**Kick-off: autonomous pallet stacker forklift**

Our warehouse customers can't staff night shifts for put-away and retrieval. They need a driverless stacker that takes pallets from the floor, stores them in racking and works safely among people on foot. We plan 150 trucks a year.

**Load and lift**
- 1,500 kg at a 600 mm load centre up to 2.5 m of lift, 1,000 kg up to 3.5 m, and 500 kg to the top.
- Top of forks reaches at least 4,900 mm.
- At least the first 1,600 mm of lift must not make the truck taller, because some sites work under mezzanines.
- Lifting speed with rated load: at least 0.11 m/s.

**Pallets**
- EUR pallets, 800 x 1,200 mm, entered from the 800 mm side. The two openings are 227.5 mm wide and 100 mm high, either side of a 145 mm block.

**Size, over everything**
- Height with forks down 3,100 mm, width 1,050 mm, length with forks 2,350 mm.
- Mass without load: at most 1,700 kg, for goods lifts.

**Travel**
- At least 1.7 m/s on the level, and short 4 % ramps fully laden.
- Dips in the floor up to 10 mm deep must not cost it drive or braking.

**Energy**
- Seven hours' work per charge.
- It charges itself at the sites' existing floor plates, 24 V and 150 A.
- One person can move the battery out onto a trolley without a hoist.

**Safety and surroundings**
- ISO 3691-4 for driverless trucks, with people detected all round.
- ISO 22915 tilt-table stability at every rated height.
- Dry indoor warehouses, concrete floors.

Processes and suppliers are open.

**Design reasoning**

**Where the load goes**

The first question is what stands under the load. A counterbalanced truck has nothing under the pallet. At the full 2,350 length its body could reach about 1,115 behind the front axle. With its centre of mass halfway along, it needs 1,500 x 704 / 557 = 1,900 kg merely to balance, and the limit is 1,700. So two support legs run under the forks.

The load's centre is 704 ahead of my datum at the mast foot and the load-wheel pivots are at 768, so the load stays inside the wheelbase. The price is that the legs need open floor beneath the pallet, which a EUR pallet gives from its 800 side. Racking must give it too, with its lowest pallets on the floor or its first beam clear above the load wheels; the sites are still to be asked. Forks 185 wide, 570 over the outsides and 90 high when lowered leave 15 to the outer blocks, 27.5 to the middle one and 10 above.

I budget 1,400 kg for the truck. Laden, the legs then carry about 18.1 kN, or 9.1 kN each. A solid S355 bar, 127 x 50.8, sees 9.1 kN x 753 mm / 54,600 mm³ = 125 MPa where it leaves the mast foot. Two 19 mm pads on each side weld it into the chassis. Each leg ends in a rocking pair of 85 mm wheels. A wheel takes 4.5 kN on two 6204 bearings.

**Nearly five metres from a three-metre truck**

A two-stage mast for 4,900 needs 2,405 of travel per stage. With 646 of rail overlap and 105 under the rails it stands 3,156 high, over the limit before any sensor goes on top. Three nested stages, with rails of 2,426 and 2,450, do it: 1,850 of free lift plus twice 1,780 brings the forks' top to 5,500.

Free lift needs rams of its own on the inner mast. A single centre ram of equal area would need a 72 bore and would stand inside the energy chain's loop. I put two at the sides, so all four rams share a 50.8 bore, a 41.3 rod and the same glands. Chains double the travel of both pairs.

Laden, the free lift asks 2 x 1,633 kg x 9.81 = 32 kN, or 79 bar over two bores. The main lift asks about 37 kN, or 92 bar. The free lift therefore rises first without a sequence valve. The pump gives 16 l/min at 120 bar, which is 48.6 kN per pair and 132 mm/s at the forks. The four rams take 11 l from a 15 l tank.

At full height with 500 kg, each main rod carries 9 kN. Taken as a pinned column of 2,590 from barrel collar to crown, it buckles at 43 kN. Burst valves in the ram ports guard against a cut hose.

The carriage rollers are 420 apart and see 14.7 kN x 711 / 420 / 2 = 12.4 kN each, 711 being the load's distance from the lifting chains. At the fork heels, 4.4 kN m per fork goes through two L-shaped 19 mm shanks. They pass through the carriage plate in one piece, so no weld carries that bending alone. I estimate 150 MPa there and up to 250 in the inside radius, still to be proof-loaded. ISO 2330 tests solid fork arms at three times their load, here 450 MPa against a yield of 345. If these built-up forks are held to that, the shanks need a stronger steel.

**One wheel that pulls, brakes and steers**

The load wheels can't swivel in a 90 mm fork, so the truck must turn about their axle line. Two fixed drive wheels at the other end would scrub sideways. One steered drive wheel between two castors is the answer.

- **Traction.** A 4 % ramp with 2 % rolling resistance needs 2,900 x 9.81 x 0.06 = 1.7 kN, or 196 N m at the 230 mm wheel. Level running needs 65. The 2.2 kW motor through 20:1 gives 120 N m rated and 300 peak, and the gearbox is good for 450. At 3,300 rpm that is 1.99 m/s. The 20 N m spring brake becomes 400 N m at the wheel; holding the ramp takes 131.
- **Steering.** Turning on the spot scrubs the tyre with about 0.6 x 5.8 kN x 19 mm = 66 N m. A 45 N m gearmotor on a 20:100 gear pair gives 200 rated after losses. At the 400 peak, 2.7 kN on a module 3 tooth 24 wide makes about 116 MPa in 42CrMo4. A 200 x 310 slewing ring carries the whole drive. A milled bore in the drive plate and two dowels hold the gears' centre distance.

Rigid castors would be best for side stability, but in a dip they would lift the only driven and braked wheel. Mine are sprung, with 12 of travel and 86 N/mm each. In a 10 dip they carry 3.1 kN each and leave about 4.1 kN on the drive wheel laden, so 2.5 kN of grip at 0.6. The springs also let the truck lean, so a stabiliser foot beside each castor stands 12 above the floor and catches it. The feet are 880 apart, on ears outside the side plates that reach no further out than the scanner hoods. A truck about to tip puts some 13 kN on one foot, and its ear sees 13 kN x 43 mm / 4,330 mm³ = 129 MPa where it meets the side plate. The base plate's edge lies right behind, and both are welded there through their full thickness. The shock of the lurch comes on top, and is for the tilt table to show.

**Seeing, powering, stopping**

Two front scanners look out under the bumper at about 66. The side pair look over the legs (78) and load wheels (85) at about 96. The width limit lets them stand partly outside the 794 body, under steel hoods. A navigation laser tops the mast, and a tilted scanner below it watches for overhanging obstacles. A stop cuts torque at all three drives, opens the contactor and lets the spring brake and the holding valve close.

The battery is 24 V, 370 Ah and lies across the truck on six rollers. At 135 kg and 3 % rolling resistance, it takes about 40 N to move. Full pump current is 170 A behind a 175 A fuse, so the truck lifts at full power only while standing.

The free-lift hose runs over a pulley of 90 root radius, its least bend. The carriage cable is kept taut over another pulley by a spring, then follows an energy chain. A guide pulley on one free-lift crosshead rises half as fast as the carriage, so it stays in the chain's loop and steadies both legs.

**Making 150 a year**

That volume doesn't repay press tools or castings. Structure is laser-cut plate in a few stock thicknesses, bent where needed and welded, and sawn mast channel. Rams come from honed tube and ground shaft. The front, deck and head covers are vacuum-formed ABS, which asks for draft and round edges. Motors, gearbox, slewing ring, pump unit, castors, rollers and sensors are bought.

The chassis is welded and coated, then gets its wheels and drive. The mast is built on its own line, nested, chained, and bolted in over shims with four M16 screws. Electronics, hydraulics, head, deck and battery follow, and the front cover with its hatch comes last. It hooks on and takes two screws, so the drive is quick to reach. Castor shims come out as the drive tyre wears, and a foot washer with every second shim.

**Check against the brief**

- Payload: pump and rams meet 1,500 kg, at 92 of 120 bar. The legs bear it at rest, 125 MPa against a yield of 335, but the fatigue of their welds has to be worked out; the mast and forks are to be proof-loaded. The loads at each height hang on ISO 22915 below. The safety controller enforces the height limits from pressure and fork height.
- Fork height: met, 5,500. Free lift: met, 1,850.
- Lifting speed: met by pump flow, 0.13 m/s.
- Pallet entry: met, 10 above and at least 15 beside.
- Height 2,743, width 929, length 2,106: met.
- Mass: the budget is 1,400 kg, but a first sum of the pieces comes nearer 1,530. Both are under 1,700; to be weighed.
- Speed: met, 1.99 m/s. 10 mm dips: met on paper at 0.6 grip. Ramp: grip and peak torque suffice, but 196 N m is 1.6 times the motor's rating, so its heating on the longest ramp must be worked out.
- Seven hours: 8.9 kWh at an assumed 1 kW average gives 8.9 h down to empty, without reserve or ageing; the average is to be worked out from a real duty cycle, and to be tested.
- Charging at 150 A: the current is met, with a collector rated 200 A; its contact with the sites' plates is to be tested. The brushes hang 14 above the floor and miss any lower plate, so I need the plates' height and spacing from the sites first. Battery change: met, on rollers.
- ISO 3691-4: to be tested, including all-round detection.
- ISO 22915: not met on paper, still to be tested, and my main worry. With 500 kg at the top I estimate that a castor gives at 2.2 % of side slope, while the side test for stacking asks 6 %. Over feet under the body, 744 apart, the truck would tip at 4.2 %, so mine are 880 apart. What that gains is still to be worked out; if it falls short, the width limit leaves another 60 on each side. The feet's 12 mm gap is measured on every truck, since a larger one may not catch the lurch. Before release the two castors must be linked, so that they rise only together, and must stand wider apart, within the 1,050 allowed. They already swing within 10 of the side plates, so the drive end has to be laid out anew round them and their link. The model doesn't have these changes yet: its castors are still unlinked and too close together. The link alone would at most double the 2.2 %, because a leaning truck can still push both castors up against their springs. Release then waits for a tipping sum with the mast's bending in it and the tilt table, both at every rated height, and for the grip in a dip under one side only, where the link may unload the drive wheel.

design.py (build123d, millimetres) builds the pieces and their assembly, and ends with product, the parts list, where each made piece names the folder of its shop programs. Its other words: bodies: what moves as one, the first standing still; joins: how the copies of a body hold; joints: a tree, each at 0 in the pose drawn; stops: copies that meet at the end of a range; couples: gears, screws, belts and cables; rolls: how it runs on the floor; springs: their two ends; cables: drawn only; order: each copy with the way it comes from, and how far; show: about six seconds of the product at work; along: threaded on before the wire is fixed; carries: the load of its use; yearly: how many are made in a year; spec: the ratings, loads, sizes and flows of such a product; drives: what moves each axis; tools: tool points with their payload; harnesses: wires and cables with their ends, holds and runs, cut to length. Part 1 of 5:

FILE: design.py
"""Autonomous pallet stacker with a three-stage mast. The drive end faces -y, the forks +y."""
import math

from build123d import *


# Stock plate, and the inside radius to which it is bent
T2, T3, T5, T6, T8, T10, T13, T16, T19 = 1.52, 3.04, 4.76, 6.35, 7.94, 9.53, 12.7, 15.88, 19.05
R3, R5, R6, R8, R10, R19 = 3.5, 6, 10, 10, 16, 57
CLEAR = {3: 3.4, 4: 4.5, 5: 5.5, 6: 6.6, 8: 9, 10: 11, 12: 13.5, 16: 17.5}
SIDES = (-1, 1)

# Axes
DRIVE_Y, WHEEL_D, WHEEL_W, STEER_RANGE = -610, 230, 75, 90
FREE_LIFT, MAIN_STROKE, RAISED = 1850, 1780, 320  # 5500 to the forks' top

# Chassis
BASE_Z = 24
FLOOR_Z = BASE_Z + T16
MAST_Z = FLOOR_Z + 2 * T19
SIDE_X, REAR_Y, TAPER_Y, TAPER, TAPER_R, SIDE_END_Y = 397, 15, -600, 15, 250, -781
INSIDE_X = SIDE_X - T8
REAR_WALL_Y, FRONT_WALL_Y = -214, -433
BAY_Y, BAY_W = (REAR_WALL_Y - T8 + FRONT_WALL_Y) / 2, REAR_WALL_Y - T8 - FRONT_WALL_Y
ROOM_Y = FRONT_WALL_Y - T8
BAY_Z, BAY_TOP, GATE_TOP, HOOP_TOP = 175, 1025, 822, 915
BATTERY, BATTERY_Z = (780, 196, 737), BAY_Z + 4
BED_ROLLERS, BED_D, BED_L, BED_AXLE = [s * x for s in SIDES for x in (115, 230, 345)], 30, 150, 10
BED_Z, BED_RAIL_Y = BATTERY_Z - BED_D / 2, BED_L / 2 + 1
STRIP_L, STRIP_W, STRIP_MITRE, STRIP_HEIGHTS, BUFFER_HEIGHTS = 644, 25.4, 60, (260, 700), (440, 760)
KEEPER_X, KEEPER_SCREWS = 372, (947, 990)
GATE_SCREWS = [(s * 376, z) for s in SIDES for z in (420, 780)]
GATE_LIFT = 21
VENTS = [(-527, 845 + 26 * k) for k in range(4)]
SLOT_Y, SLOT_Z, BUMPER_TOP, NOTCH_Z, NOTCH_X, SEAM_X = -540, 112, 258, 196, 337, 213
BUMPER_PATH = [(SEAM_X, -860), (462, -818, 50), (SIDE_X + T5, -490, R5), (SIDE_X + T5, -438)]
BUMPER_CROWN = (0, -880, 2000)
BUMPER_BOLTS = [(-458, 146), (-458, 221)]
STRUT_LEG = (-769, -744)  # on the line from one front scanner to the other
SCANNER_Z, SCANNER_PITCH, FRONT_SCANNER, REAR_SCANNER = 190, 56, (392, -762), (402, 35)
REAR_SCANNER_Z = 220  # these two look over the legs and the load wheels
HOOD_PATH = [(SIDE_X + 3, -90), (465, 0, 12), (455, 92, 12), (352, 92, R3), (352, 22)]
HOOD_Z, HOOD_TOP, CORNER_Y = 132, 302, -25
HOOD_PILLARS, PILLAR_D = [(440, 35), (402, 76)], 12.7

# Support legs and load wheels
FORK_Y, FORK_L, FORK_W, FORK_H, FORK_TOP, TRACK = 85, 1150, 185, 60, 90, 385
LOAD_Y, LOAD_D, LOAD_W, TANDEM = FORK_Y + 683, 85, 70, 108
LEG_W, LEG_H, LEG_Z, LEG_END_Y, LEG_TIP_Y = 127, 50.8, 27, 630, 890
LEG_GAP = LEG_W - 2 * T13
LEG_BEVEL = 5.5
AXLE_D, BUSH_D, BOGIE_W = 20, 23, LEG_GAP - 1.6
LINK_H, BOGIE_TILT, BRIDGE_W, PIN_GROOVE = 44, 8, 24, 17
BRIDGE_Z = LOAD_D / 2 + (LINK_H + BRIDGE_W * math.sin(math.radians(BOGIE_TILT))) / 2 / math.cos(math.radians(BOGIE_TILT))
SEAT_PRESS = 0.014  # N7, for an outer ring that turns
SPACER_L = (BOGIE_W - LOAD_W) / 2 - T10
CASTOR, CASTOR_D, CASTOR_W, CASTOR_TRAIL, CASTOR_PITCH = (280, -605), 140, 55, 35, (105, 80)
CASTOR_PLATE, CASTOR_SHIMS = (-67, 67, -55, 55, 12), 4
CASTOR_TOP = SCANNER_Z - CASTOR_SHIMS * T2
CASTOR_PIVOT, CASTOR_TRAVEL, CASTOR_RACE, KINGPIN_HEAD = 48, 12, CASTOR_TOP - 15, 4
CASTOR_CROWN = CASTOR_D + CASTOR_TRAVEL + 5  # clears the wheel at the top of its travel
SPRING_X, SPRING_D, SPRING_L, SPRING_SPIGOT = 62, 40, 76, (18, 8)  # ISO 10243 die springs 40 x 102, light load
SPRING_Z = CASTOR_CROWN - SPRING_L
CASTOR_SWING = math.degrees(math.asin(CASTOR_TRAVEL / (CASTOR_PIVOT + CASTOR_TRAIL)))
STRAP_AT, STRAP_W, STRAP_T = (110, -380), 25, 3
STABILISER, STABILISER_D, STABILISER_STUD, STABILISER_HOLES = (440, -465), 40, (16, 22), 14
EAR_X, EAR_L = STABILISER[0] + STABILISER_D / 2 + 4, 103  # the feet's ears reach no further out than the scanner hoods
STABILISER_Z, STABILISER_WASHERS, WASHER_T = CASTOR_TRAVEL, 2, 3  # the feet just clear the floor with both castors at their stops
STABILISER_H = BASE_Z - STABILISER_WASHERS * WASHER_T - STABILISER_Z

# Drive and steering
AXLE_Z, GEARBOX_TOP, COUNTER_X = WHEEL_D / 2, 290, 65
HELICAL_RATIO, BEVEL_RATIO = 10 / 3, 6
MODULE, RING_TEETH, PINION_TEETH, GEAR_W, BACKLASH = 3, 100, 20, 24, 0.28
PINION_W, PINION_BORE, KEY_W, KEY_TOP = 28, 20, 6, 12.8
SLEW_Z, SLEW_H, SLEW_BORE, SLEW_D = GEARBOX_TOP + GEAR_W, 40, 200, 310
SLEW_INNER_R, SLEW_OUTER_R, MOTOR_SCREW_R, WHEEL_BOLT_R, STEER_SCREW_R = 111, 143, 92, 40, 53
SLEW_PILOT, PILOT_H, GEARMOTOR_PILOT, DOWEL_D, DOWEL_L, DOWEL_IN = 252, 3, 60, 10, 28, 12
DRIVE_PLATE_Z = SLEW_Z + SLEW_H
DRIVE_PLATE_TOP = DRIVE_PLATE_Z + T19
MOTOR_D, MOTOR_H, BRAKE_H, BRAKE_SCREW_R = 170, 280, 45, 52
PINION_OFFSET = MODULE * (RING_TEETH + PINION_TEETH) / 2 * math.cos(math.radians(45))
PINION = (PINION_OFFSET, DRIVE_Y - PINION_OFFSET)
STEER_STOPS, STOP_D = [(s * 168, DRIVE_Y + 36) for s in SIDES], 25.4
PUMP, PUMP_PITCH, TANK_H, PUMP_MOTOR_TOP, PUMP_PORTS = (-280, -575), (110, 212), 450, 265, (45, 10, -40)
VALVE_STEMS, GAUGE_PORT, COIL_L, TRANSDUCER_L, TANK_FOOT = [(x, TANK_H + 35) for x in (42, 0)], (-42, TANK_H + 48), 55, 50, 118
PUMP_SCREWS = [(PUMP[0] + s * PUMP_PITCH[0] / 2, PUMP[1] - PUMP_PITCH[1] / 2) for s in SIDES]

# Mast: rolled channel 121 x 44, three to a side
RAIL_W, RAIL_H, RAIL_WALL, RAIL_PITCH = 120.65, 44.45, 15.875, 51
OUTER_X = 345
MIDDLE_X, INNER_X, CARRIAGE_X = (OUTER_X - k * RAIL_PITCH for k in (1, 2, 3))
RAIL_Y, RAIL_FRONT = REAR_Y - RAIL_W / 2, REAR_Y - RAIL_W
OUTER_TOP, STAGE_Z, STAGE_TOP, STOP_Z, STOP_INSET = 2528, 105, 2531, 2487, 31
HANG = 15  # the inner stage hangs on its chains, so far above the foot tie
STAGE_ROLLERS, CARRIAGE_ROLLERS = (150, 640), (150, 570)
ROLLER_D, ROLLER_W, STUB_D, STUB_SHOULDER, STUB_L, STUB_SPIGOT = 88.4, 22, 35, 7, 33, 25
PAD_D, PAD_H, PAD_PLAY = 28, 9, 0.3
PAD_BACK = RAIL_PITCH - RAIL_WALL - PAD_PLAY - PAD_H
MAST_BOLTS, MAST_SHIM = [(-70, 110), (-70, 1135)], 2
TIE_H, TIE_Y, OUTER_TIES = 65, -305, (2018, OUTER_TOP - 65)
TIE_PATH = [(310, TIE_Y, 30), (OUTER_X + T10, -190, R10), (OUTER_X + T10, REAR_Y - 12)]
ANCHOR_TIE_PATH, TIE_SCREW = [(315, -320, R19), (OUTER_X + T19, -185, R19), (OUTER_X + T19, REAR_Y - 12)], (RAIL_Y - 38, 2050)
INNER_TIE_X, INNER_TIE_Y, INNER_TIES, LOWER_TIE_Y = 207, -160, (1935, 2470), -203
FOOT_TIE_SCREWS = (26, 51)  # from the rail's middle
ANCHOR_BAR_Z, SEAT_Z, CLAMP_Z, INNER_FOOT_Z, GUIDE_Z, YOKE_Z = 2050, 340, 1705, 310, 1150, 330
CROWN_Y = -285

# Rams, chains and hose
ROD_D, BARREL_D, BARREL_BORE, NECK_D, GLAND_THREAD = 41.275, 60.325, 50.8, 69, 56
RAM_BASE_H, RAM_SPIGOT_H, PISTON_H, NECK_H, GLAND_IN, GLAND_H, SEAL_WASHER = 25, 8, 40, 42, 28, 28, 2
SPANNER_HOLE, BREATHER_Z, PISTON_RECESS, SEAL_GROOVE = 5, 8.5, (21, 20), (41.3, 7, 15)
ROD_SOCKET, WEAR_GROOVE, LEAD_IN, BARREL_PASS = 10, (45.8, 21, 30.7), (0.45, 1.7), BARREL_D + 2
BASE_GROOVE = T19 + 1.5  # the circlip clears the thickest plate and its coat
MAIN_RAM, FREE_RAM = (306, -150), (125, -72)
MAIN_RAM_Z, FREE_RAM_Z = SEAT_Z + T19, INNER_FOOT_Z + T19
PISTON_Z = RAM_BASE_H + RAM_SPIGOT_H
MAIN_BARREL, FREE_BARREL = (RAM_SPIGOT_H + PISTON_H + ROD_SOCKET + stroke - (NECK_H + SEAL_WASHER - GLAND_IN) for stroke in (MAIN_STROKE, FREE_LIFT / 2))
MAIN_ROD, FREE_ROD = STAGE_TOP - MAIN_RAM_Z - PISTON_Z - PISTON_H, 1000
CROSSHEAD_Z = FREE_RAM_Z + PISTON_Z + PISTON_H + FREE_ROD + RAISED / 2
SHEAVE_D, SHEAVE_W, SHEAVE_GAP, PIN_D, PIN_PLAY, SLIDE_FIT = 115, 34, 38.1, 30, 0.6, 0.03
CHAIN_H, CHAIN_W, CHAIN_PITCH = 15, 27.7, 15.875  # BL546
CHAIN_R = (SHEAVE_D + CHAIN_H) / 2
MAIN_SHEAVE, CROSSHEAD_H = (240, -195, 2370), 112
ANCHOR_PIN, CHAIN_PIN_D, CHAIN_LINKS = 70, 5.9, 12
HOSE_D, FEED_D, MAST_CABLE_D = 12, 16, 7
PULLEY, PULLEY_R = (114, -228, 2245), 53 + MAST_CABLE_D / 2
HOSE_R = 90 + FEED_D / 2  # the least bend of EN 857 2SC hose, DN10
HOSE_PULLEY = (HOSE_R, -184, 2415)
HOSE_FIXED, HOSE_MOVING = (2 * HOSE_R, HOSE_PULLEY[1], ANCHOR_BAR_Z + T19), (0, HOSE_PULLEY[1], INNER_FOOT_Z)
CARRIER_W, CARRIER_H, CARRIER_R, CARRIER_PITCH, CARRIER_SCREW = 36, 28, 70, 36, 25
GUIDE_PULLEY = (28, -62, CROSSHEAD_Z + CROSSHEAD_H - 45)
ENERGY_CHAIN = [(GUIDE_PULLEY[0], GUIDE_PULLEY[1] + s * CARRIER_R) for s in SIDES]
LOOP_PLAY, LOOP_RISE = 2, 8  # the loop stands higher than its pulley, and settles as the leaf chains stretch
CARRIER_TOP = GUIDE_PULLEY[2] + LOOP_RISE + CARRIER_R
GUIDE_PULLEY_D, GUIDE_FLANGE, GUIDE_FLARE = 160, 5, (7, 2.5)
GUIDE_PULLEY_W = CARRIER_W + 2 * (LOOP_PLAY + GUIDE_FLANGE)
GUIDE_STUB_X, GUIDE_STUB_D, GUIDE_SEAT_D, GUIDE_GROOVE, GUIDE_FLOAT = FREE_RAM[0] - SHEAVE_GAP / 2 - T8, 25.4, 20, (19, 1.3), 0.3
GUIDE_SHOULDER = GUIDE_STUB_X - GUIDE_PULLEY[0] - GUIDE_PULLEY_W / 2 - GUIDE_FLOAT
GUIDE_CLIP = GUIDE_SHOULDER + GUIDE_PULLEY_W + 2 * GUIDE_FLOAT
CABLE_STEM, CABLE_LIFT, STEM_HOLE = 44, 3, 16.5
CABLE_SPRING_D, CABLE_SPRING_WIRE, CABLE_SPRING_L = 20, 1.5, 38
CABLE_FIXED, CABLE_MOVING = (PULLEY[0], PULLEY[1] - PULLEY_R, ANCHOR_BAR_Z + T19 + CABLE_STEM), (PULLEY[0], PULLEY[1] + PULLEY_R, INNER_FOOT_Z + T19 + CABLE_LIFT)
CABLE_NUTS = [(*CABLE_FIXED[:2], ANCHOR_BAR_Z), (*CABLE_MOVING[:2], INNER_FOOT_Z - CABLE_SPRING_L)]
BAR_GLAND, BOOT_H, CABLE_END_L = (190, CABLE_FIXED[1]), 40, 28

# Carriage
FACE_TOP, FACE_BACK = 730, FORK_Y - T13
HEEL_Y, HEEL_R, HEEL_L, SHANK_GAP = 31, 25, 200, FORK_W - 2 * (T6 + T19)
LOAD_FACE, LOAD_CENTRE = 104, 600  # the shanks stop the pallet 12 short of the scanner hoods
BACKREST_SCREWS = [(55, FORK_TOP + z) for z in (185, 305)]  # fixing points of a load backrest
NOSE_R, NOSE_ANGLE, NOSE_H = 39, 14, 24
NOSE_APEX = FORK_L + (NOSE_R + T5) * (1 / math.sin(math.radians(NOSE_ANGLE)) - 1)
NOSE_START = NOSE_APEX - FORK_W / 2 / math.tan(math.radians(NOSE_ANGLE))
EYE_Y, EYE_DROP, EYE_D, CAMERA_Z, JUNCTION_Z = FORK_L - 50, 12, 12.5, 135, 250

# Covers
WALL, CHEEK_T, FRAME_T, GRILLE_T, INSERT_D, GLUE_LINE = 4, 8, 6, 3, 5, 0.12
COVER_LEAN, COVER_Y, COVER_X, PAN_DEPTH, CREASE_X, CREASE_DEPTH, CROWN_APEX, CROWN_R = 1.7, -793, 361, 16, 218, 32, 52, 2180
COVER_TRIM = [(SEAM_X, 188), (NOTCH_X - 3, 248), (NOTCH_X - 3, 262, 8), (380, 262), (380, 1209), (335, 1209), (222, 1180, 20)]
HATCH_W, HATCH_H, HATCH_Z, HATCH_GAP = 386, 104, 443, 2
CROWN_AXIS = CROWN_APEX - CROWN_R * math.hypot(1, (CROWN_APEX - CREASE_DEPTH) / CREASE_X)
HATCH_MAGNET_D, HATCH_MAGNETS, HATCH_PIVOT = 10, [(s * 4.75, 2) for s in SIDES], -14  # degrees round the crown, and heights
COVER_SCREW, COVER_POST_H, HOOK_X, HOOK_Y = (310, 1110), 18, 305, -750
CHEEK_SHAPE = [(-198, 1320, 4), (-218, 1243, 8), (-400, 1171, 8), (-421, 1110, 8), (-540, 1059, 20), (-679, 367, 25), (-781.5, 281, 3), (-754, 1206, 18)]
CHEEK_SCREWS = [(-260, 1265), (-480, 1180), (-555, 1100)]
CHEEK_FRONT_SCREWS = [(110, 1150), (110, 780), (125, 420)]  # along the taper, height
DECK_Z, DECK_RIM, DECK_REAR_Y, DECK_FRONT_Y, DECK_DRAFT, HUMP_Z = 1332, 1172, -200, -768, 3, 1342
DECK_SIDE_TRIM = [(-190, 1317), (-228, 1317), (-735, 1212), (-745, 1212)]
DECK_FRONT_TRIM = [(270, DECK_RIM - 4), (336, 1212), (420, 1212)]
SHELF_TOP, BEARER_PITCH = DECK_Z - WALL, (580, 140)
LID_Y, LID_D, LID_H = -590, 316, 13
ANTENNA_PASS, LED_PASS = 110, 20
FIN_X, FIN_T, FIN_RIM, FIN_RISE, FIN_WALL = 370, 20, 14, 10, 2
FIN_SHAPE = [(-198, -40), (-198, 80, 30), (-288, 246, 30), (-340, 246, 30), (-412, -40)]
FIN_SCREWS, FIN_LED_Y, LED_SEAT = (-250, -370), -310, 12.1

# Console
CONSOLE_PATH = [(128, -455, R3), (178, -415, R3), (178, -275)]
CONSOLE_Z, CONSOLE_TOP, CONSOLE_NECK_Y = 1410, 1605, -385
CONSOLE_SCREWS = [(s * 155, y) for y in (-335, -255) for s in SIDES]
CONSOLE_PASS, CONSOLE_WAY = (0, -335), (180, 60, 20)
DISPLAY, DISPLAY_Z, DISPLAY_PITCH = (246, 186, 12), 1508, (212, 160)
STOP_BUTTON_Z, BUTTON_Z = 1572, (1505, 1450)

# Sensor head and lamps
HEAD_Y, HEAD_Z, DOME_R, DOME_H, DOME_WALL, DOME_SCREW_R, DOME_OPENING = -530, 2564, 178, 104, 3, 58, 98
DOME_Z = HEAD_Z + T6 + 2
POST_X, POST_Y, POST_Z = 70, -425, 2335
POST_SCREWS = [(y, z) for y in (-335, -392) for z in (2365, 2470)]
LASER_PITCH, LIDAR_Y, LIDAR_PITCH, CURTAIN = 80, -480, 34, (0, -590, 2418)
LAMP_L, LAMP_DROP, LAMP_TILT, LAMP_PITCH, LAMP_LEAD = 170, 38, 30, 60, (66, 27, 7)
FRONT_LAMP, SIDE_LAMP, REAR_LAMP_Y, LAMP_PLATE_SCREWS = (135, -692), (-115, 2420), -332, [(y, 2515) for y in (-130, -100)]

# Electrics: each unit's middle (x, z) on the panel, and its case
PANEL_Y = ROOM_Y - T6
PANEL_SCREWS = [(-355, 1040), (-355, 1225), (355, 1225), (-135, 715), (95, 440), (355, 715)]
INVERTERS, INVERTER = [(-65, 830), (105, 830)], (130, 180, 70)
CONTACTOR_AT, CONTACTOR = (255, 810), (60, 70, 70)
FUSE_AT, FUSE = (338, 840), (30, 100, 70)
STEER_UNIT_AT, STEER_UNIT = (275, 640), (110, 100, 50)
CONVERTER_AT, CONVERTER = (-90, 990), (90, 70, 45)
COMPUTER_AT, COMPUTER = (-45, 1150), (200, 130, 60)
SAFETY_AT, SAFETY = (205, 1150), (200, 130, 60)
HORN_AT, HORN = (275, 490), (70, 70, 40)
CHARGER_AT, COLLECTOR_AT, COLLECTOR, COLLECTOR_POSTS, BRUSH_Z, BMS_AT = (140, 620), (0, -350), (130, 80, 60), [(-35, 0), (35, 0)], 14, (355, 30)
BOARD_AT, BOARD, BOARD_PITCH = (-265, 1135), (170, 110, 1.6), (160, 100)
CAMERA, JUNCTION, HEIGHT_UNIT, HEIGHT_AT = (90, 46, 36), (90, 60, 32), (70, 70, 70), (-45, -22)
POST_H, BAR_W, HEIGHT_SOCKET, SOCKET_H, MOUNT_H = 80, 22, 28, 8, 6
FUSE_TAB, FUSE_DROP = 2, 42
PHASE_POSTS, PLUS_POST, MINUS_POST = [(x, 65) for x in (-40, 0, 40)], (0, -20), (0, -65)
CONTACTOR_POSTS, FUSE_POSTS = [(-18, 0), (18, 0)], [(0, -30), (0, 30)]
PLUS_BAR = [INVERTERS[0][0], INVERTERS[1][0], CONTACTOR_AT[0] + CONTACTOR_POSTS[0][0]]
MINUS_BAR, FUSE_BAR = PLUS_BAR[:2], [CONTACTOR_AT[0] + CONTACTOR_POSTS[1][0], FUSE_AT[0]]
ARM_Z, MOTOR_GLAND_Y, BATTERY_PASS, HOSE_PASS, MAST_PASS = 990, DRIVE_Y - 45, (300, 1020), (-164, 123), (362, 1240)
CHARGE_PASS = (-HOSE_PASS[0], HOSE_PASS[1])
LOOM_PASS, ENCODER_PASS, SCANNER_PASS, RAM_PASS = (0, 1275), (HEIGHT_AT[0], FLOOR_Z + HEIGHT_SOCKET), (262, -722), (MAIN_RAM[0], HOSE_PASS[1])
LOOM_WAY, MAST_WAY, HOSE_WAY, BATTERY_WAY, CABLE_WAY = (690, 60, 20), (38, 110, 15), (70, 78, 20), (56, 56, 28), (30, 30, 15)  # width, height, radius


# ---------------------------------------------------------------- sketching and placing

def inset(points, by):
    """Corners (x, y, radius) of a polygon, moved to the left of its sides."""
    moved = []
    for a, b, c in zip([points[-1], *points], points, [*points[1:], points[0]]):
        u, v = (Vector(b[:2]) - Vector(a[:2])).normalized(), (Vector(c[:2]) - Vector(b[:2])).normalized()
        p = Vector(b[:2]) + Vector(-u.Y - v.Y, u.X + v.X) * (by / (1 + u.dot(v)))
        moved.append((p.X, p.Y, *(r - math.copysign(1, u.cross(v).Z) * by for r in b[2:])))
    return moved


def outline(points, smaller=0):
    """A face from its corners (x, y) or (x, y, radius)."""
    if sum(a[0] * b[1] - a[1] * b[0] for a, b in zip(points, [*points[1:], points[0]])) < 0:
        points = points[::-1]
    points, corners = inset(points, smaller), []
    for a, b, c in zip([points[-1], *points], points, [*points[1:], points[0]]):
        p = Vector(b[:2])
        u, v = (Vector(a[:2]) - p).normalized(), (Vector(c[:2]) - p).normalized()
        if len(b) < 3 or b[2] <= 0:
            corners.append([p])
            continue
        half = math.acos(u.dot(v)) / 2
        run = b[2] / math.tan(half)
        corners.append([p + u * run, p + (u + v).normalized() * (b[2] / math.sin(half) - b[2]), p + v * run])
    edges = []
    for corner, after in zip(corners, [*corners[1:], corners[0]]):
        edges += [Edge.make_three_point_arc(*corner)] if len(corner) == 3 else []
        edges.append(Edge.make_line(corner[-1], after[0]))
    return Face(Wire(edges))


def folded(path, t):
    """The section of a sheet that lies to the left of a path; a corner's third number is its inside radius."""
    ways = [(Vector(b[:2]) - Vector(a[:2])).normalized() for a, b in zip(path, path[1:])]
    right, left = [], []
    for p, u, v in zip(path, [ways[0], *ways], [*ways, ways[-1]]):
        q, turns_left = Vector(p[:2]) + Vector(-u.Y - v.Y, u.X + v.X) * (t / (1 + u.dot(v))), u.cross(v).Z > 0
        right.append((*p[:2], *(r + t * turns_left for r in p[2:])))
        left.append((q.X, q.Y, *(r + t * (not turns_left) for r in p[2:])))
    return outline(right + left[::-1])


def whole(half):
    """A row of corners, after its mirror image."""
    return [(-p[0], *p[1:]) for p in half[::-1] if p[0]] + list(half)


def span(x0, x1, y0, y1, r=0):
    return outline([(x0, y0, r), (x1, y0, r), (x1, y1, r), (x0, y1, r)])


def opening(way, at=(0, 0), more=0):
    """A round or oblong way for cables."""
    w, h, r = way[0] / 2 + more, way[1] / 2 + more, way[2] + more
    return Pos(*at) * (Face(Wire.make_circle(r)) if w == h == r else span(-w, w, -h, h, r))


def grid(a, b=None, at=(0, 0)):
    return [(at[0] + s * a / 2, at[1] + t * (b or a) / 2) for s in SIDES for t in SIDES]


def circle_of(r, count, start=0.0, at=(0, 0)):
    turns = [math.radians(start + 360 * k / count) for k in range(count)]
    return [(at[0] + r * math.cos(a), at[1] + r * math.sin(a)) for a in turns]


def pair(point):
    return [(s * point[0], *point[1:]) for s in SIDES]


def holes(d, points, plane=Plane.XY, depth=None):
    """Holes square to a plane: right through, or so deep under it."""
    with Locations(*[plane.location * Pos(*p) for p in points]):
        Cylinder(d / 2, depth or 400, align=(Align.CENTER, Align.CENTER, Align.MAX if depth else Align.CENTER), mode=Mode.SUBTRACT)


def bosses(d, z0, z1, points=((0, 0),), plane=Plane.XY, mode=Mode.ADD):
    with Locations(*[plane.location * Pos(*p, (z0 + z1) / 2) for p in points]):
        Cylinder(d / 2, z1 - z0, mode=mode)


def pad(face, z0, z1, plane=Plane.XY, mode=Mode.ADD):
    extrude(plane.offset(z0) * face, z1 - z0, dir=plane.z_dir, mode=mode)


def window(face, plane=Plane.XY):
    pad(face, -1000, 1000, plane, Mode.SUBTRACT)


def turned(profile, plane=Plane.XY, mode=Mode.ADD):
    """A profile of corners (radius, height), revolved about the plane's normal."""
    revolve(plane.location * (Plane.XZ * outline(profile)), Axis(plane.origin, plane.z_dir), mode=mode)


def blind_holes(d, points, plane, depth):
    """Holes that end in the drill's point."""
    for p in points:
        turned([(0, 0), (d / 2, 0), (d / 2, -depth), (0, -depth - 0.3 * d)], Plane(plane.location * Pos(*p)), Mode.SUBTRACT)


def hexagon(across_flats):
    return outline(circle_of(across_flats / math.sqrt(3), 6))


def gear_outline(teeth):
    """Involute spur teeth of 20 degrees, one of them on +x; the blank gives their tips."""
    pitch, pressure = MODULE * teeth / 2, math.radians(20)
    base, root, tip = pitch * math.cos(pressure), pitch - 1.25 * MODULE, pitch + 1.1 * MODULE
    start = max(base, root)

    def flank(r, k, side):
        a = math.acos(min(base / r, 1))
        half = (math.pi * MODULE - 2 * BACKLASH) / 4 / pitch + math.tan(pressure) - pressure - math.tan(a) + a
        turn = 2 * math.pi * k / teeth + side * half
        return r * math.cos(turn), r * math.sin(turn)

    edges, radii = [], (start, (start + tip) / 2, tip)
    for k in range(teeth):
        edges += [Edge.make_three_point_arc(*(flank(r, k, s) for r in radii)) for s in SIDES]
        edges += [Edge.make_line(flank(root, k, s), flank(start, k, s)) for s in SIDES if root < start]
        edges.append(Edge.make_three_point_arc(*(flank(tip, k, s) for s in (-1, 0, 1))))
        edges.append(Edge.make_three_point_arc(flank(root, k, 1), flank(root, k + 0.5, 0), flank(root, k + 1, -1)))
    return Face(Wire.combine(edges)[0])


def frontal(y, x=0, z=0):
    """The place of a piece that is sketched in x and z, and stands out toward the drive end."""
    return Pos(x, y, z) * Rot(90, 0, 0)


def lateral(x, y=0, z=0):
    """The place of a piece that is sketched in y and z, and stands out toward +x."""
    return Pos(x, y, z) * Plane.YZ.location


def both_sides(inner, t, y=0, z=0, about=0):
    return [lateral(about - inner - t, y, z), lateral(about + inner, y, z)]


def flipped(z, t):
    """A level plate of the right side, turned over for the left."""
    return [Pos(0, 0, z + t) * Rot(0, 180, 0), Pos(0, 0, z)]


def outward(s, x, y, z):
    return Pos(s * x, y, z) * Rot(0, s * 90, 0)


def down(x, y, z):
    return Pos(x, y, z) * Rot(180, 0, 0)


def taper_x(y, out=0.0):
    """The side plate's outer face, or a face so far outside it, where the body narrows."""
    return SIDE_X + out / math.cos(math.radians(TAPER)) - (TAPER_Y - y) * math.tan(math.radians(TAPER))


def taper_corner(out):
    return SIDE_X + out, TAPER_Y - out * math.tan(math.radians(TAPER / 2)), TAPER_R + out


def cheek_fixings(s):
    """Places on the side plate's outer face, with z toward the inside."""
    return [outward(-s, -SIDE_X, y, z) for y, z in CHEEK_SCREWS] + [
        Pos(s * SIDE_X, TAPER_Y) * Rot(0, 0, -s * TAPER) * outward(-s, 0, -run, z) for run, z in CHEEK_FRONT_SCREWS]


def opposite(piece):
    with BuildPart() as part:
        add(piece)
        mirror(about=Plane.YZ, mode=Mode.REPLACE)
    return part.part


COVER = Pos(0, COVER_Y, 0) * Rot(90 - COVER_LEAN, 0, 0)
CURTAIN_PLACE = Pos(*CURTAIN) * Rot(45, 0, 0)


def on_cover(height, depth):
    p = (COVER * Pos(0, height, depth)).position
    return p.Y, p.Z


def on_wing(s, z):
    (x0, y0, _), (x1, y1, _) = CONSOLE_PATH[:2]
    return Pos(s * (x0 + x1) / 2, (y0 + y1) / 2, z) * Rot(0, 0, s * math.degrees(math.atan2(y1 - y0, x1 - x0))) * Rot(90, 0, 0)


def on_crown(turn, height):
    return Pos(0, height, CROWN_AXIS) * Rot(0, turn, 0) * Pos(0, 0, CROWN_R - WALL)


# ---------------------------------------------------------------- chassis

def make_base_plate():
    x, y = REAR_SCANNER
    leg0, leg1 = (TRACK - LEG_W) / 2 - 0.2, (TRACK + LEG_W) / 2 + 0.2
    skid = [BUMPER_CROWN, BUMPER_PATH[0], (455, -819, 65), (408, SLOT_Y - 1, 4), (INSIDE_X, SLOT_Y - 1)]
    guard = [(INSIDE_X, CORNER_Y + 4), (x + 54, CORNER_Y + 4, 45), (x + 54, y + 54, 45), (x - 50, y + 54, 40), (x - 50, REAR_Y)]
    toe = HEEL_Y - 3  # the legs' welds run out on tapered toes, and are ground flush
    slot = [(leg1 + 9, REAR_Y, 20), (leg1 + 2, toe), (leg1, toe), (leg1, REAR_WALL_Y), (leg0, REAR_WALL_Y), (leg0, toe), (leg0 - 2, toe), (leg0 - 9, REAR_Y, 20)]
    with BuildPart() as part:
        extrude(outline(whole(skid + guard + slot)), T16)
        window(outline(whole([(130, -797, 80), (215, -722, 40), (398, -722, 90), (398, -570, 20), (345, -485, 40), (190, -485, 40), (110, -452, 40)])))  # wheel well
        window(Pos(*COLLECTOR_AT) * span(-55, 55, -32, 32, 6))  # brushes of the charging collector
        holes(5, case_holes(HEIGHT_UNIT, HEIGHT_AT) + case_holes(COLLECTOR, COLLECTOR_AT))
        holes(6, [STRAP_AT])
    return part.part


def make_right_side_plate():
    path = [(taper_x(SIDE_END_Y), SIDE_END_Y), (SIDE_X, TAPER_Y, TAPER_R - T8), (SIDE_X, REAR_Y, R8), (OUTER_X + 3, REAR_Y)]
    top = [(30, 1135), (-10, 1135), (-82, 1170), (-135, 1233), (-192, 1300), (-215, 1300), (-555, 1230), (-555, 1190), (-800, 1190)]
    with BuildPart() as part:
        pad(folded(path, T8), BASE_Z, DECK_Z)
        window(outline(top + [(-800, 1400), (30, 1400)]), Plane.YZ)
        window(span(FRONT_WALL_Y, REAR_WALL_Y - T8, BAY_Z, BAY_TOP, 2), Plane.YZ)  # battery bay
        window(span(-800, SLOT_Y, 0, SLOT_Z), Plane.YZ)  # scanner slot
        window(span(CORNER_Y, 30, 0, HOOD_TOP + 2), Plane.YZ)  # room for the side scanner
        pad(Pos(SIDE_X, TAPER_Y) * Rot(0, 0, -TAPER) * span(-20, 20, -200, -95), 0, SCANNER_Z + T13 + 40, mode=Mode.SUBTRACT)
        window(outline([(-190, 240), (-155, 1200), (-200, 1200), (-200, 240)]), Plane(Pos(SIDE_X, TAPER_Y) * Rot(0, 0, -TAPER) * lateral(0)))
        for y, z in VENTS:
            window(span(y - 35, y + 35, z - 5, z + 5, 4), Plane.YZ)
        holes(CLEAR[16], MAST_BOLTS, Plane.YZ.offset(SIDE_X))
        holes(12.5, BUMPER_BOLTS, Plane.YZ.offset(SIDE_X))  # for DIN 929 weld nuts
        with Locations(*cheek_fixings(1)):
            Cylinder(CLEAR[5] / 2, 3 * T8, mode=Mode.SUBTRACT)
    return part.part


def make_left_side_plate():
    return opposite(make_right_side_plate())


def bulkhead_outline():
    return outline(whole([(INSIDE_X, FLOOR_Z), (INSIDE_X, 1300), (380, SHELF_TOP - T6)]))


def make_rear_bulkhead():
    with BuildPart() as part:
        extrude(bulkhead_outline(), T8)
        for way, places in ((MAST_WAY, pair(MAST_PASS)), (HOSE_WAY, pair(RAM_PASS)), (CABLE_WAY, [ENCODER_PASS])):
            for at in places:
                window(opening(way, at))
        holes(6, GATE_SCREWS)
        holes(8, [p for z in KEEPER_SCREWS for p in pair((KEEPER_X, z))])
    return part.part


def make_front_bulkhead():
    with BuildPart() as part:
        extrude(bulkhead_outline(), T8)
        for way, at in ((LOOM_WAY, LOOM_PASS), (HOSE_WAY, HOSE_PASS), (HOSE_WAY, CHARGE_PASS), (BATTERY_WAY, BATTERY_PASS)):
            window(opening(way, at))
        holes(6, PANEL_SCREWS + GATE_SCREWS)
    return part.part


def make_battery_floor():
    half, reach = BED_D / 2 + 2, BED_RAIL_Y + T6 + 3
    with BuildPart() as part:
        extrude(span(-INSIDE_X, INSIDE_X, -BAY_W / 2, BAY_W / 2), T8)
        for x in BED_ROLLERS:
            window(span(x - half, x + half, -reach, reach, 4))
        window(span(-85, 85, -72, 40, 8))  # over the charging collector
    return part.part


def make_bed_rail():  # the rollers' axles drop into its slots
    r, top = BED_AXLE / 2, BAY_Z + 1 - T8
    with BuildPart() as part:
        extrude(span(-INSIDE_X, INSIDE_X, top - 25, top), T6)
        for x in BED_ROLLERS:
            window(span(x - r - 0.2, x + r + 0.2, BED_Z - r, top + 10, r))
    return part.part


def make_bed_axle():
    with BuildPart() as part:
        Cylinder(BED_AXLE / 2, 2 * (BED_RAIL_Y + T6))
        for s in SIDES:
            bosses(16, *sorted((s * (BED_L / 2 + 0.05), s * (BED_RAIL_Y - 0.2))))
    return part.part


def make_guide_strip():  # its mitred ends lead the battery in, clear of the gates' flanges and screws
    half, ramp = STRIP_L / 2, T6 / 2 * math.tan(math.radians(STRIP_MITRE))
    with BuildPart() as part:
        pad(outline([(-T6 / 2, -half - ramp), (T6 / 2, ramp - half), (T6 / 2, half - ramp), (-T6 / 2, half + ramp)]), -STRIP_W / 2, STRIP_W / 2, Plane.XZ)
    return part.part


def make_battery_keeper():  # holds the battery down
    low = BATTERY_Z + BATTERY[2] + 3
    with BuildPart() as part:
        pad(folded([(BAY_Y + 56, low), (REAR_WALL_Y - T8, low, R5), (REAR_WALL_Y - T8, KEEPER_SCREWS[1] + 15)], T5), -15, 15, Plane.YZ)
        holes(CLEAR[8], [(0, z) for z in KEEPER_SCREWS], Plane(frontal(REAR_WALL_Y)))
    return part.part


def drive_plate_blank():
    with BuildPart() as part:
        extrude(outline(whole([(190, -802, 10), (235, -775, 20), (330, -775, 10), (taper_x(-735, -T8), -735), taper_corner(-T8), (INSIDE_X, ROOM_Y)])), T19)
        holes(250, [(0, DRIVE_Y)])
        holes(CLEAR[10], circle_of(SLEW_OUTER_R, 8, 22.5, (0, DRIVE_Y)))
        holes(GEARMOTOR_PILOT - 1.5, [PINION])
        holes(DOWEL_D, circle_of(SLEW_OUTER_R, 2, 45, (0, DRIVE_Y)))
        holes(8, circle_of(STEER_SCREW_R, 4, 0, PINION) + PUMP_SCREWS)
        holes(STOP_D + 0.25, STEER_STOPS)
        holes(CABLE_WAY[0], pair(SCANNER_PASS))
        for s in SIDES:
            window(opening((54, 53, 18), (s * (CHARGE_PASS[0] - 5), -488.5)))  # hoses and charging cables
            window(span(s * HOOK_X - 22, s * HOOK_X + 22, HOOK_Y - T3 - R3, HOOK_Y + 14, 1))
    return part.part


def make_drive_plate():  # its H8 bore and the dowel holes fix the gears' centre distance
    with BuildPart() as part:
        add(drive_plate_blank())
        holes(GEARMOTOR_PILOT, [PINION])
    return part.part


def make_tank_hook():  # the power unit's rear foot slides under it
    foot = PUMP[1] + TANK_FOOT
    with BuildPart() as part:
        extrude(outline([(ROOM_Y, 0), (ROOM_Y, 26), (foot - 12, 26, 5), (foot - 12, 8.5), (foot - 8, 6.4), (foot + 1, 6.4), (foot + 1, 0)]), T8)
    return part.part


def make_castor_shelf():
    x, y = FRONT_SCANNER
    edge = [(212, ROOM_Y), (212, -660, 20), (190, -682, 20), (190, -765, 10), (342, -765, 10), (342, y - 42, 10), (x + 42, y - 42, 18), (x + 42, y + 50, 10), (taper_x(-712, -T8), y + 50)]
    with BuildPart() as part:
        extrude(outline(edge + [taper_corner(-T8), (INSIDE_X, ROOM_Y)]), T13)
        holes(CLEAR[10], grid(*CASTOR_PITCH, CASTOR))
        holes(CLEAR[5], grid(SCANNER_PITCH, at=FRONT_SCANNER))
        holes(30, [FRONT_SCANNER])
    return part.part


def make_shelf_web():
    with BuildPart() as part:
        extrude(span(-675, ROOM_Y, SCANNER_Z + T13, DRIVE_PLATE_Z), T10)
    return part.part


def make_steering_stop():
    with BuildPart() as part:
        bosses(STOP_D, 0, 130)
    return part.part


def make_top_shelf():
    depth = PAN_DEPTH - WALL - COVER_POST_H
    path = [(REAR_WALL_Y - 6, SHELF_TOP), (on_cover(SHELF_TOP + 0.8, depth)[0], SHELF_TOP, R6), on_cover(COVER_SCREW[1] - 20, depth)]
    with BuildPart() as part:
        pad(folded(path, T6), -330, 330, Plane.YZ)
        pad(span(-FIN_X - 12, FIN_X + 12, -415, -235, 6), SHELF_TOP - T6, SHELF_TOP)  # carries the fins
        for x, y in pair((FIN_X + LED_PASS / 2, FIN_LED_Y)):
            window(opening((2 * LED_PASS, LED_PASS, 8), (x, y)), Plane.XY.offset(SHELF_TOP))
        pad(span(-290, 290, 1000, 1275, 20), -30, 10, Plane(COVER), Mode.SUBTRACT)
        holes(6, pair(COVER_SCREW), Plane(COVER))
        top = Plane.XY.offset(SHELF_TOP)
        holes(6, CONSOLE_SCREWS + grid(*BEARER_PITCH, (0, BAY_Y)), top)
        holes(CLEAR[5], [(s * FIN_X, y) for s in SIDES for y in FIN_SCREWS], top)
        window(opening(CONSOLE_WAY, CONSOLE_PASS), top)
        holes(16.5, [(0, LID_Y)], top)
    return part.part


def make_shelf_bearer():
    with BuildPart() as part:
        extrude(span(-20, 20, -BAY_W / 2, BAY_W / 2), T8)
        holes(CLEAR[6], [(0, s * BEARER_PITCH[1] / 2) for s in SIDES])
    return part.part


def make_scanner_shelf():
    x, y = REAR_SCANNER
    with BuildPart() as part:
        extrude(outline([(x - 42, -45, 4), (INSIDE_X, -45), (INSIDE_X, CORNER_Y), (x + 25, CORNER_Y, 10), (x + 50, 0, 10), (x + 46, y + 50, 14), (x - 42, y + 50, 4)]), T13)
        holes(CLEAR[5], grid(SCANNER_PITCH, at=REAR_SCANNER))
        holes(30, [REAR_SCANNER])
    return part.part


def make_hood_pillar():
    height = HOOD_TOP - T3 - REAR_SCANNER_Z - T13
    with BuildPart() as part:
        bosses(PILLAR_D, 0, height)
        holes(6, [(0, 0)], Plane.XY.offset(height), 16)
    return part.part


def make_right_scanner_hood():
    with BuildPart() as part:
        extrude(folded(HOOD_PATH, T3), HOOD_TOP - T3 - HOOD_Z)
    return part.part


def make_left_scanner_hood():
    return opposite(make_right_scanner_hood())


def make_hood_lid():
    rim = [(*p[:2], *(r + T3 for r in p[2:])) for p in HOOD_PATH]
    with BuildPart() as part:
        extrude(outline(rim + [(SIDE_X + 0.5, HOOD_PATH[-1][1]), (SIDE_X + 0.5, HOOD_PATH[0][1])]), T3)
        holes(CLEAR[6], HOOD_PILLARS)
    return part.part


def make_right_bumper():
    (x0, y0), (x1, y1, _) = BUMPER_PATH[:2]
    face = Plane((x0, y0, 0), x_dir=(x1 - x0, y1 - y0, 0), z_dir=(y1 - y0, x0 - x1, 0))
    with BuildPart() as part:
        pad(folded(BUMPER_PATH, T5), SLOT_Z, BUMPER_TOP)
        pad(outline([(-5, NOTCH_Z), (0, NOTCH_Z), (NOTCH_X - SEAM_X, BUMPER_TOP), (-5, BUMPER_TOP)]), -10, 10, face, Mode.SUBTRACT)
        holes(CLEAR[10], BUMPER_BOLTS, Plane.YZ.offset(SIDE_X))
    return part.part


def make_left_bumper():
    return opposite(make_right_bumper())


def make_bumper_middle():
    with BuildPart() as part:
        pad(folded(whole([BUMPER_CROWN, (SEAM_X - 0.36, BUMPER_PATH[0][1])]), T5), SLOT_Z, NOTCH_Z)
    return part.part


def make_bumper_strut():  # its leg carries the skid rim
    face = BUMPER_PATH[0][1] + T5 - 0.3
    with BuildPart() as part:
        extrude(outline([(-695, SCANNER_Z), (-765, SCANNER_Z), (-772, SCANNER_Z - 8), (face, SCANNER_Z - 8), (face, SLOT_Z + 10),
                         (STRUT_LEG[0], SLOT_Z + 10, 10), *[(y, FLOOR_Z) for y in STRUT_LEG]]), T13)
    return part.part


def make_bumper_stop():  # backs the free end of a bumper corner
    face = BUMPER_PATH[0][1] + T5 + 2
    with BuildPart() as part:
        extrude(span(face, face + 45, SLOT_Z + 15, SCANNER_Z - 13, 3), T13)
    return part.part


def make_bumper_top():
    rim = [(*p[:2], *(r + T5 for r in p[2:])) for p in BUMPER_PATH[:2]] + [BUMPER_PATH[2][:2], (SEAM_X, BUMPER_PATH[2][1])]
    body = [(0, -900), (NOTCH_X, -900), (NOTCH_X, SIDE_END_Y - 3), (taper_x(SIDE_END_Y - 3, 1), SIDE_END_Y - 3), taper_corner(1), (SIDE_X + 1, -525), (500, -525), (500, 0), (0, 0)]
    with BuildPart() as part:
        extrude(outline(rim, T5 + 0.2), T5)
        window(outline(body))
    return part.part


def make_battery_gate():
    half, back = (BAY_W - 1) / 2, 330
    with BuildPart() as part:
        pad(folded([(back, -half), (SIDE_X - 1, -half, R3), (SIDE_X - 1, half, R3), (back, half)], T3), BAY_Z + 1, GATE_TOP)
        flat = half - T3 - R3 - 4
        pad(outline(whole([(flat, GATE_TOP), (flat, HOOP_TOP - 20, 10), (flat - 20, HOOP_TOP, 10)])), SIDE_X - 1 - T3, SIDE_X - 1, Plane.YZ)
        window(outline(whole([(flat - 12, GATE_TOP + 2, 6), (flat - 12, HOOP_TOP - 28, 6), (flat - 25, HOOP_TOP - 15, 6)])), Plane.YZ)  # hand hole
        for x, z in GATE_SCREWS[2:]:  # bayonet slots: it is lifted, then drawn out
            low = z - GATE_LIFT
            window(outline([(back - 1, low - 7), (x + 3.5, low - 4, 2), (x + 3.5, z + 5, 2), (x - 3.5, z + 5, 2), (x - 3.5, low + 4, 2), (back - 1, low + 7)]), Plane.XZ)
    return part.part


def make_gate_buffer():
    with BuildPart() as part:
        extrude(span(-50, 50, -20, 20, 3), 3)
    return part.part


# ---------------------------------------------------------------- legs and wheels

def make_support_leg():  # solid bar: 125 MPa at the rated load
    with BuildPart() as part:
        with BuildSketch():
            Rectangle(LEG_W, LEG_H)
        extrude(amount=LEG_END_Y - REAR_WALL_Y)
    return part.part


def make_leg_pad():  # two, welded all round, take a leg's 8.8 kN m to the side plate; the mast stands on them
    leg = (TRACK + LEG_W) / 2
    with BuildPart() as part:
        extrude(outline([(leg, REAR_WALL_Y), (INSIDE_X, REAR_WALL_Y), (INSIDE_X, CORNER_Y), (OUTER_X + 15, CORNER_Y, 10), (OUTER_X + 3, REAR_Y), (leg, REAR_Y)]), T19)
    return part.part


def leg_cheek_blank():
    top = LEG_Z + LEG_H
    with BuildPart() as part:
        extrude(outline([(LEG_END_Y, LEG_Z), (LOAD_Y - 40, 21, 50), (LOAD_Y + 40, 21, 50), (LEG_TIP_Y, 34, 5), (LEG_TIP_Y, top, 5), (LEG_END_Y, top)]), T13)
        holes(AXLE_D, [(LOAD_Y, LOAD_D / 2)])
        holes(6, [(LOAD_Y, T13 / 2)], Plane.XZ, LOAD_D / 2)  # set screw of the pin
    return part.part

def make_leg_cheek():  # welded right through to the leg's end, and ground flush outside
    with BuildPart() as part:
        add(leg_cheek_blank())
        chamfer(part.faces().sort_by(Axis.X)[0].edges().filter_by(Axis.Y), LEG_BEVEL)
    return part.part


def make_leg_nose():
    with BuildPart() as part:
        extrude(span(-LEG_GAP / 2, LEG_GAP / 2, 38, LEG_Z + LEG_H - 3), T13)
    return part.part


def make_leg_bridge():  # ties the cheeks, and ends the bogie's rocking
    with BuildPart() as part:
        extrude(span(-LEG_GAP / 2, LEG_GAP / 2, -BRIDGE_W / 2, BRIDGE_W / 2), T8)
    return part.part


def make_bogie_link():
    with BuildPart() as part:
        with BuildSketch():
            SlotCenterToCenter(TANDEM, LINK_H)
        extrude(amount=T10)
        holes(AXLE_D, pair((TANDEM / 2, 0)))
        holes(BUSH_D, [(0, 0)])
    return part.part


def make_wheel_axle():  # m5 seat of 6204 bearings, pressed into the links, and shut in by the leg's cheeks
    with BuildPart() as part:
        Cylinder((AXLE_D + 0.013) / 2, BOGIE_W)
        chamfer(part.edges().filter_by(GeomType.CIRCLE), 1)
    return part.part


def make_bogie_pin():
    with BuildPart() as part:
        Cylinder((AXLE_D - SLIDE_FIT) / 2, LEG_W)
        chamfer(part.edges().filter_by(GeomType.CIRCLE), 1)
        for s in SIDES:  # grooves for the set screws
            z = s * (LEG_W - T13) / 2
            turned([(PIN_GROOVE / 2, z - 3.2), (AXLE_D, z - 3.2), (AXLE_D, z + 3.2), (PIN_GROOVE / 2, z + 3.2)], mode=Mode.SUBTRACT)
    return part.part


def make_ring(bore, outside, width):
    with BuildPart() as part:
        with BuildSketch():
            Circle(outside / 2)
            Circle(bore / 2, mode=Mode.SUBTRACT)
        extrude(amount=width)
    return part.part


def make_wheel_spacer():
    return make_ring(AXLE_D + 0.5, 27, SPACER_L - 0.1)


def make_load_wheel():
    r, w, seat = LOAD_D / 2, LOAD_W / 2, (47 - SEAT_PRESS) / 2  # for two 6204 bearings
    with BuildPart() as part:
        turned([(seat, -w), (r, -w, 4), (r, w, 4), (seat, w), (seat, w - 14), (20.5, w - 14), (20.5, 14 - w), (seat, 14 - w)])
    return part.part


def make_castor_shim():  # they set the castor level with the drive wheel, and come out one by one as its tyre wears
    with BuildPart() as part:
        extrude(span(*CASTOR_PLATE), T2)
        holes(CLEAR[10], grid(*CASTOR_PITCH))
    return part.part


def make_stabiliser_ear():  # in line with the base plate; both are welded to the side plate through their full thickness
    y0, y1 = (STABILISER[1] + s * EAR_L / 2 for s in SIDES)
    with BuildPart() as part:
        extrude(outline([(SIDE_X, y0), (EAR_X, y0, 20), (EAR_X, y1, 20), (SIDE_X, y1)]), T16)
        holes(STABILISER_STUD[0], [STABILISER])
    return part.part


def make_stabiliser_foot():  # catches the truck when a castor gives; thread-locked, and one washer comes out with every second castor shim
    r, thread, top = STABILISER_D / 2, STABILISER_STUD[0] / 2, STABILISER_H + STABILISER_STUD[1]
    with BuildPart() as part:
        turned([(0, 0), (r - 2, 0), (r, 2), (r, STABILISER_H), (thread - 1.5, STABILISER_H), (thread - 1.5, STABILISER_H + 4), (thread, STABILISER_H + 4),
                (thread, top - 1.5), (thread - 1.5, top), (0, top)])
        holes(SPANNER_HOLE, pair((STABILISER_HOLES, 0)))  # for a pin spanner
    return part.part


def make_castor_plate():
    head = CASTOR_CROWN + KINGPIN_HEAD
    with BuildPart() as part:
        pad(span(*CASTOR_PLATE), CASTOR_TOP - 12, CASTOR_TOP)
        bosses(92, CASTOR_RACE, CASTOR_TOP - 12)
        turned([(0, CASTOR_RACE), (12, CASTOR_RACE), (12, head), (18, head), (18, CASTOR_CROWN), (0, CASTOR_CROWN)])
        holes(10, grid(*CASTOR_PITCH))
    return part.part


def make_castor_fork():  # the slots in its legs end the wheel's travel
    y, z, half, ear = -CASTOR_TRAIL, CASTOR_D / 2, CASTOR_W / 2 + 6.6, SPRING_D / 2 + 2
    drift = (CASTOR_PIVOT + CASTOR_TRAIL) * (1 - math.cos(math.radians(CASTOR_SWING)))
    leg = outline([(20, CASTOR_CROWN + 5), (y - 18, CASTOR_CROWN + 5), (y - 18, z - 20, 16), (CASTOR_PIVOT + 17, z - 20, 16), (CASTOR_PIVOT + 17, z + 10, 16)])
    with BuildPart() as part:
        pad(leg, half, half + 6, Plane.YZ)
        pad(leg, -half - 6, -half, Plane.YZ)
        window(span(y - 10.2, y + 10.2 + drift, z - 10, z + 10 + CASTOR_TRAVEL, 10), Plane.YZ)
        bosses(16, -half - 8, half + 8, [(CASTOR_PIVOT, z)], Plane.YZ)
        bosses(92, CASTOR_CROWN, CASTOR_RACE - 0.05)
        pad(outline(whole([(SPRING_X + ear, y - ear, 20), (SPRING_X + ear, y + ear - 8, 20), (half + 6, 22, 6)])), CASTOR_CROWN, CASTOR_CROWN + 8)
        bosses(SPRING_SPIGOT[0], CASTOR_CROWN - SPRING_SPIGOT[1], CASTOR_CROWN, pair((SPRING_X, y)))
        holes(24.1, [(0, 0)], Plane.XY.offset(CASTOR_CROWN))
        bosses(36.1, CASTOR_CROWN, CASTOR_CROWN + KINGPIN_HEAD + 0.05, mode=Mode.SUBTRACT)
    return part.part


def make_castor_arm():  # the swing arm, with the wheel's axle and the springs' seats
    y, z, half = -CASTOR_TRAIL, CASTOR_D / 2, CASTOR_W / 2 + 0.3
    link = span(y - 16, CASTOR_PIVOT + 16, z - 16, z + 16, 15)
    with BuildPart() as part:
        pad(link, half, half + 6, Plane.YZ)
        pad(link, -half - 6, -half, Plane.YZ)
        holes(16.1, [(CASTOR_PIVOT, z)], Plane.YZ)
        bosses(20, -SPRING_X - 10, SPRING_X + 10, [(y, z)], Plane.YZ)
        bosses(SPRING_D, z + 5, SPRING_Z, pair((SPRING_X, y)))
        bosses(SPRING_SPIGOT[0], SPRING_Z, SPRING_Z + SPRING_SPIGOT[1], pair((SPRING_X, y)))
    return part.part


def make_castor_wheel():
    r, w = CASTOR_D / 2, CASTOR_W / 2
    with BuildPart() as part:
        turned([(10.05, -w), (26, -w), (30, 8 - w), (50, 8 - w), (54, -w), (r, -w, 6), (r, w, 6), (54, w), (50, w - 8), (30, w - 8), (26, w), (10.05, w)])
    return part.part


def make_earthing_strap():  # trails on the floor, and drains the tyres' static charge through its eyelet and the screw's bare thread
    with BuildPart() as part:
        pad(folded([(-12, BASE_Z - STRAP_T), (14, BASE_Z - STRAP_T, 8), (40, 0, 8), (70, 0)], STRAP_T), -STRAP_W / 2, STRAP_W / 2, Plane.YZ)
        holes(CLEAR[6], [(0, 0)])
    return part.part


# ---------------------------------------------------------------- drive and steering

WHEEL_PLANE = Plane(lateral(0, 0, AXLE_Z))


def make_gearbox_housing():
    with BuildPart() as part:
        bosses(244, 238, GEARBOX_TOP)
        bosses(SLEW_BORE - 0.1, GEARBOX_TOP, GEARBOX_TOP + 4)  # pilot of the ring gear
        pad(span(-12, 12, -182, -110, 3), 242, 266)  # steering lug
        pad(span(44, 110, -45, 45, 14), AXLE_Z, 240)
        turned([(0, 3), (44, 3), (50, 44), (86, 44, 6), (86, 112, 12), (0, 120)], WHEEL_PLANE)
        turned([(0, 0), (31, 0), (31, 11), (34, 11), (34, 50), (79, 50), (79, 104), (0, 104)], WHEEL_PLANE, Mode.SUBTRACT)
        bosses(106, 252, 280, [(COUNTER_X, 0)], mode=Mode.SUBTRACT)
        bosses(35, 180, 252, [(COUNTER_X, 0)], mode=Mode.SUBTRACT)
        bosses(40, 252, GEARBOX_TOP + 4, mode=Mode.SUBTRACT)
        holes(10, circle_of(SLEW_INNER_R, 6, 30), Plane.XY.offset(GEARBOX_TOP), 24)
        holes(6, circle_of(MOTOR_SCREW_R, 4, 45), Plane.XY.offset(GEARBOX_TOP + 4), 13)
    return part.part


def make_wheel_shaft():
    with BuildPart() as part:
        turned([(0, -24), (24.95, -24), (24.95, -15), (54, -15), (54, 0), (19.98, 0), (19.98, 50.1), (26, 50.1), (26, 84), (52, 84), (52, 74.5), (75, 78.5), (75, 98), (0, 98)])
        holes(12, circle_of(WHEEL_BOLT_R, 5), depth=15)
    return part.part


def make_countershaft():
    with BuildPart() as part:
        turned([(0, 167), (9, 167), (12.5, 190), (12.5, 199.9), (7.48, 199.9), (7.48, 252.1), (11, 252.1), (11, 255), (49.7, 255), (49.7, 277), (0, 277)])
    return part.part


def make_input_pinion():
    with BuildPart() as part:
        bosses(29.6, 254, 278)
        holes(19, [(0, 0)], Plane.XY.offset(266))
        window(span(0, 12, -3, 3))
    return part.part


def make_drive_wheel():
    r, w = WHEEL_D / 2, WHEEL_W / 2
    with BuildPart() as part:
        turned([(25, -27), (75, -27), (82, -w), (r, -w, 8), (r, w, 8), (82, w), (78, -15), (25, -15)])
        holes(CLEAR[12], circle_of(WHEEL_BOLT_R, 5))
    return part.part


def make_traction_stator():
    r = MOTOR_D / 2
    with BuildPart() as part:
        turned([(14, -6), (19.95, -6), (19.95, 0), (99, 0), (99, 10), (r, 10), (r, MOTOR_H, 5), (22, MOTOR_H), (22, MOTOR_H - 5), (26, MOTOR_H - 5), (26, MOTOR_H - 20), (75, MOTOR_H - 20),
                (75, 220), (50.5, 220), (50.5, 60), (75, 60), (75, 22), (26, 22), (26, 7), (22, 7), (22, 4), (14, 4)])
        pad(span(-42, 42, -98, -66, 6), MOTOR_H - 50, MOTOR_H + 14)  # terminal box
        holes(CLEAR[6], circle_of(MOTOR_SCREW_R, 4, 45))
        holes(6, circle_of(BRAKE_SCREW_R, 3, 90), Plane.XY.offset(MOTOR_H), 14)
    return part.part


def make_traction_rotor():
    with BuildPart() as part:
        turned([(0, -40), (9.5, -40), (9.5, -16), (12.48, -16), (12.48, 22.1), (16, 22.1), (16, 60), (50, 60), (50, 220), (16, 220), (16, MOTOR_H - 20.1), (12.48, MOTOR_H - 20.1),
                (12.48, MOTOR_H), (10, MOTOR_H), (10, MOTOR_H + 20), (5, MOTOR_H + 20), (5, MOTOR_H + BRAKE_H + 18), (0, MOTOR_H + BRAKE_H + 18)])
        pad(span(0, 11.9, -2.98, 2.98), -38, -18)  # key of the pinion
        pad(span(0, 12.4, -2.98, 2.98), MOTOR_H + 2, MOTOR_H + 18)  # key of the brake disc
    return part.part


def make_brake_body():
    with BuildPart() as part:
        turned([(18, 0), (62, 0), (62, BRAKE_H, 3), (14, BRAKE_H), (14, 14.1), (46, 14.1), (46, 5.9), (18, 5.9)])
        holes(CLEAR[6], circle_of(BRAKE_SCREW_R, 3, 90))
        holes(4, pair((35, 0)), Plane.XY.offset(BRAKE_H), 10)
    return part.part


def make_brake_disc():
    with BuildPart() as part:
        bosses(90, 6, 14)
        holes(20, [(0, 0)])
        window(span(0, 12.6, -3, 3))
    return part.part


def make_traction_encoder():
    with BuildPart() as part:
        extrude(span(-41, 41, -10, 10, 5), 4)
        bosses(58, 0, 34)
        bosses(12, 34, 42)
        bosses(10.1, 0, 20, mode=Mode.SUBTRACT)
        holes(CLEAR[4], pair((35, 0)))
    return part.part
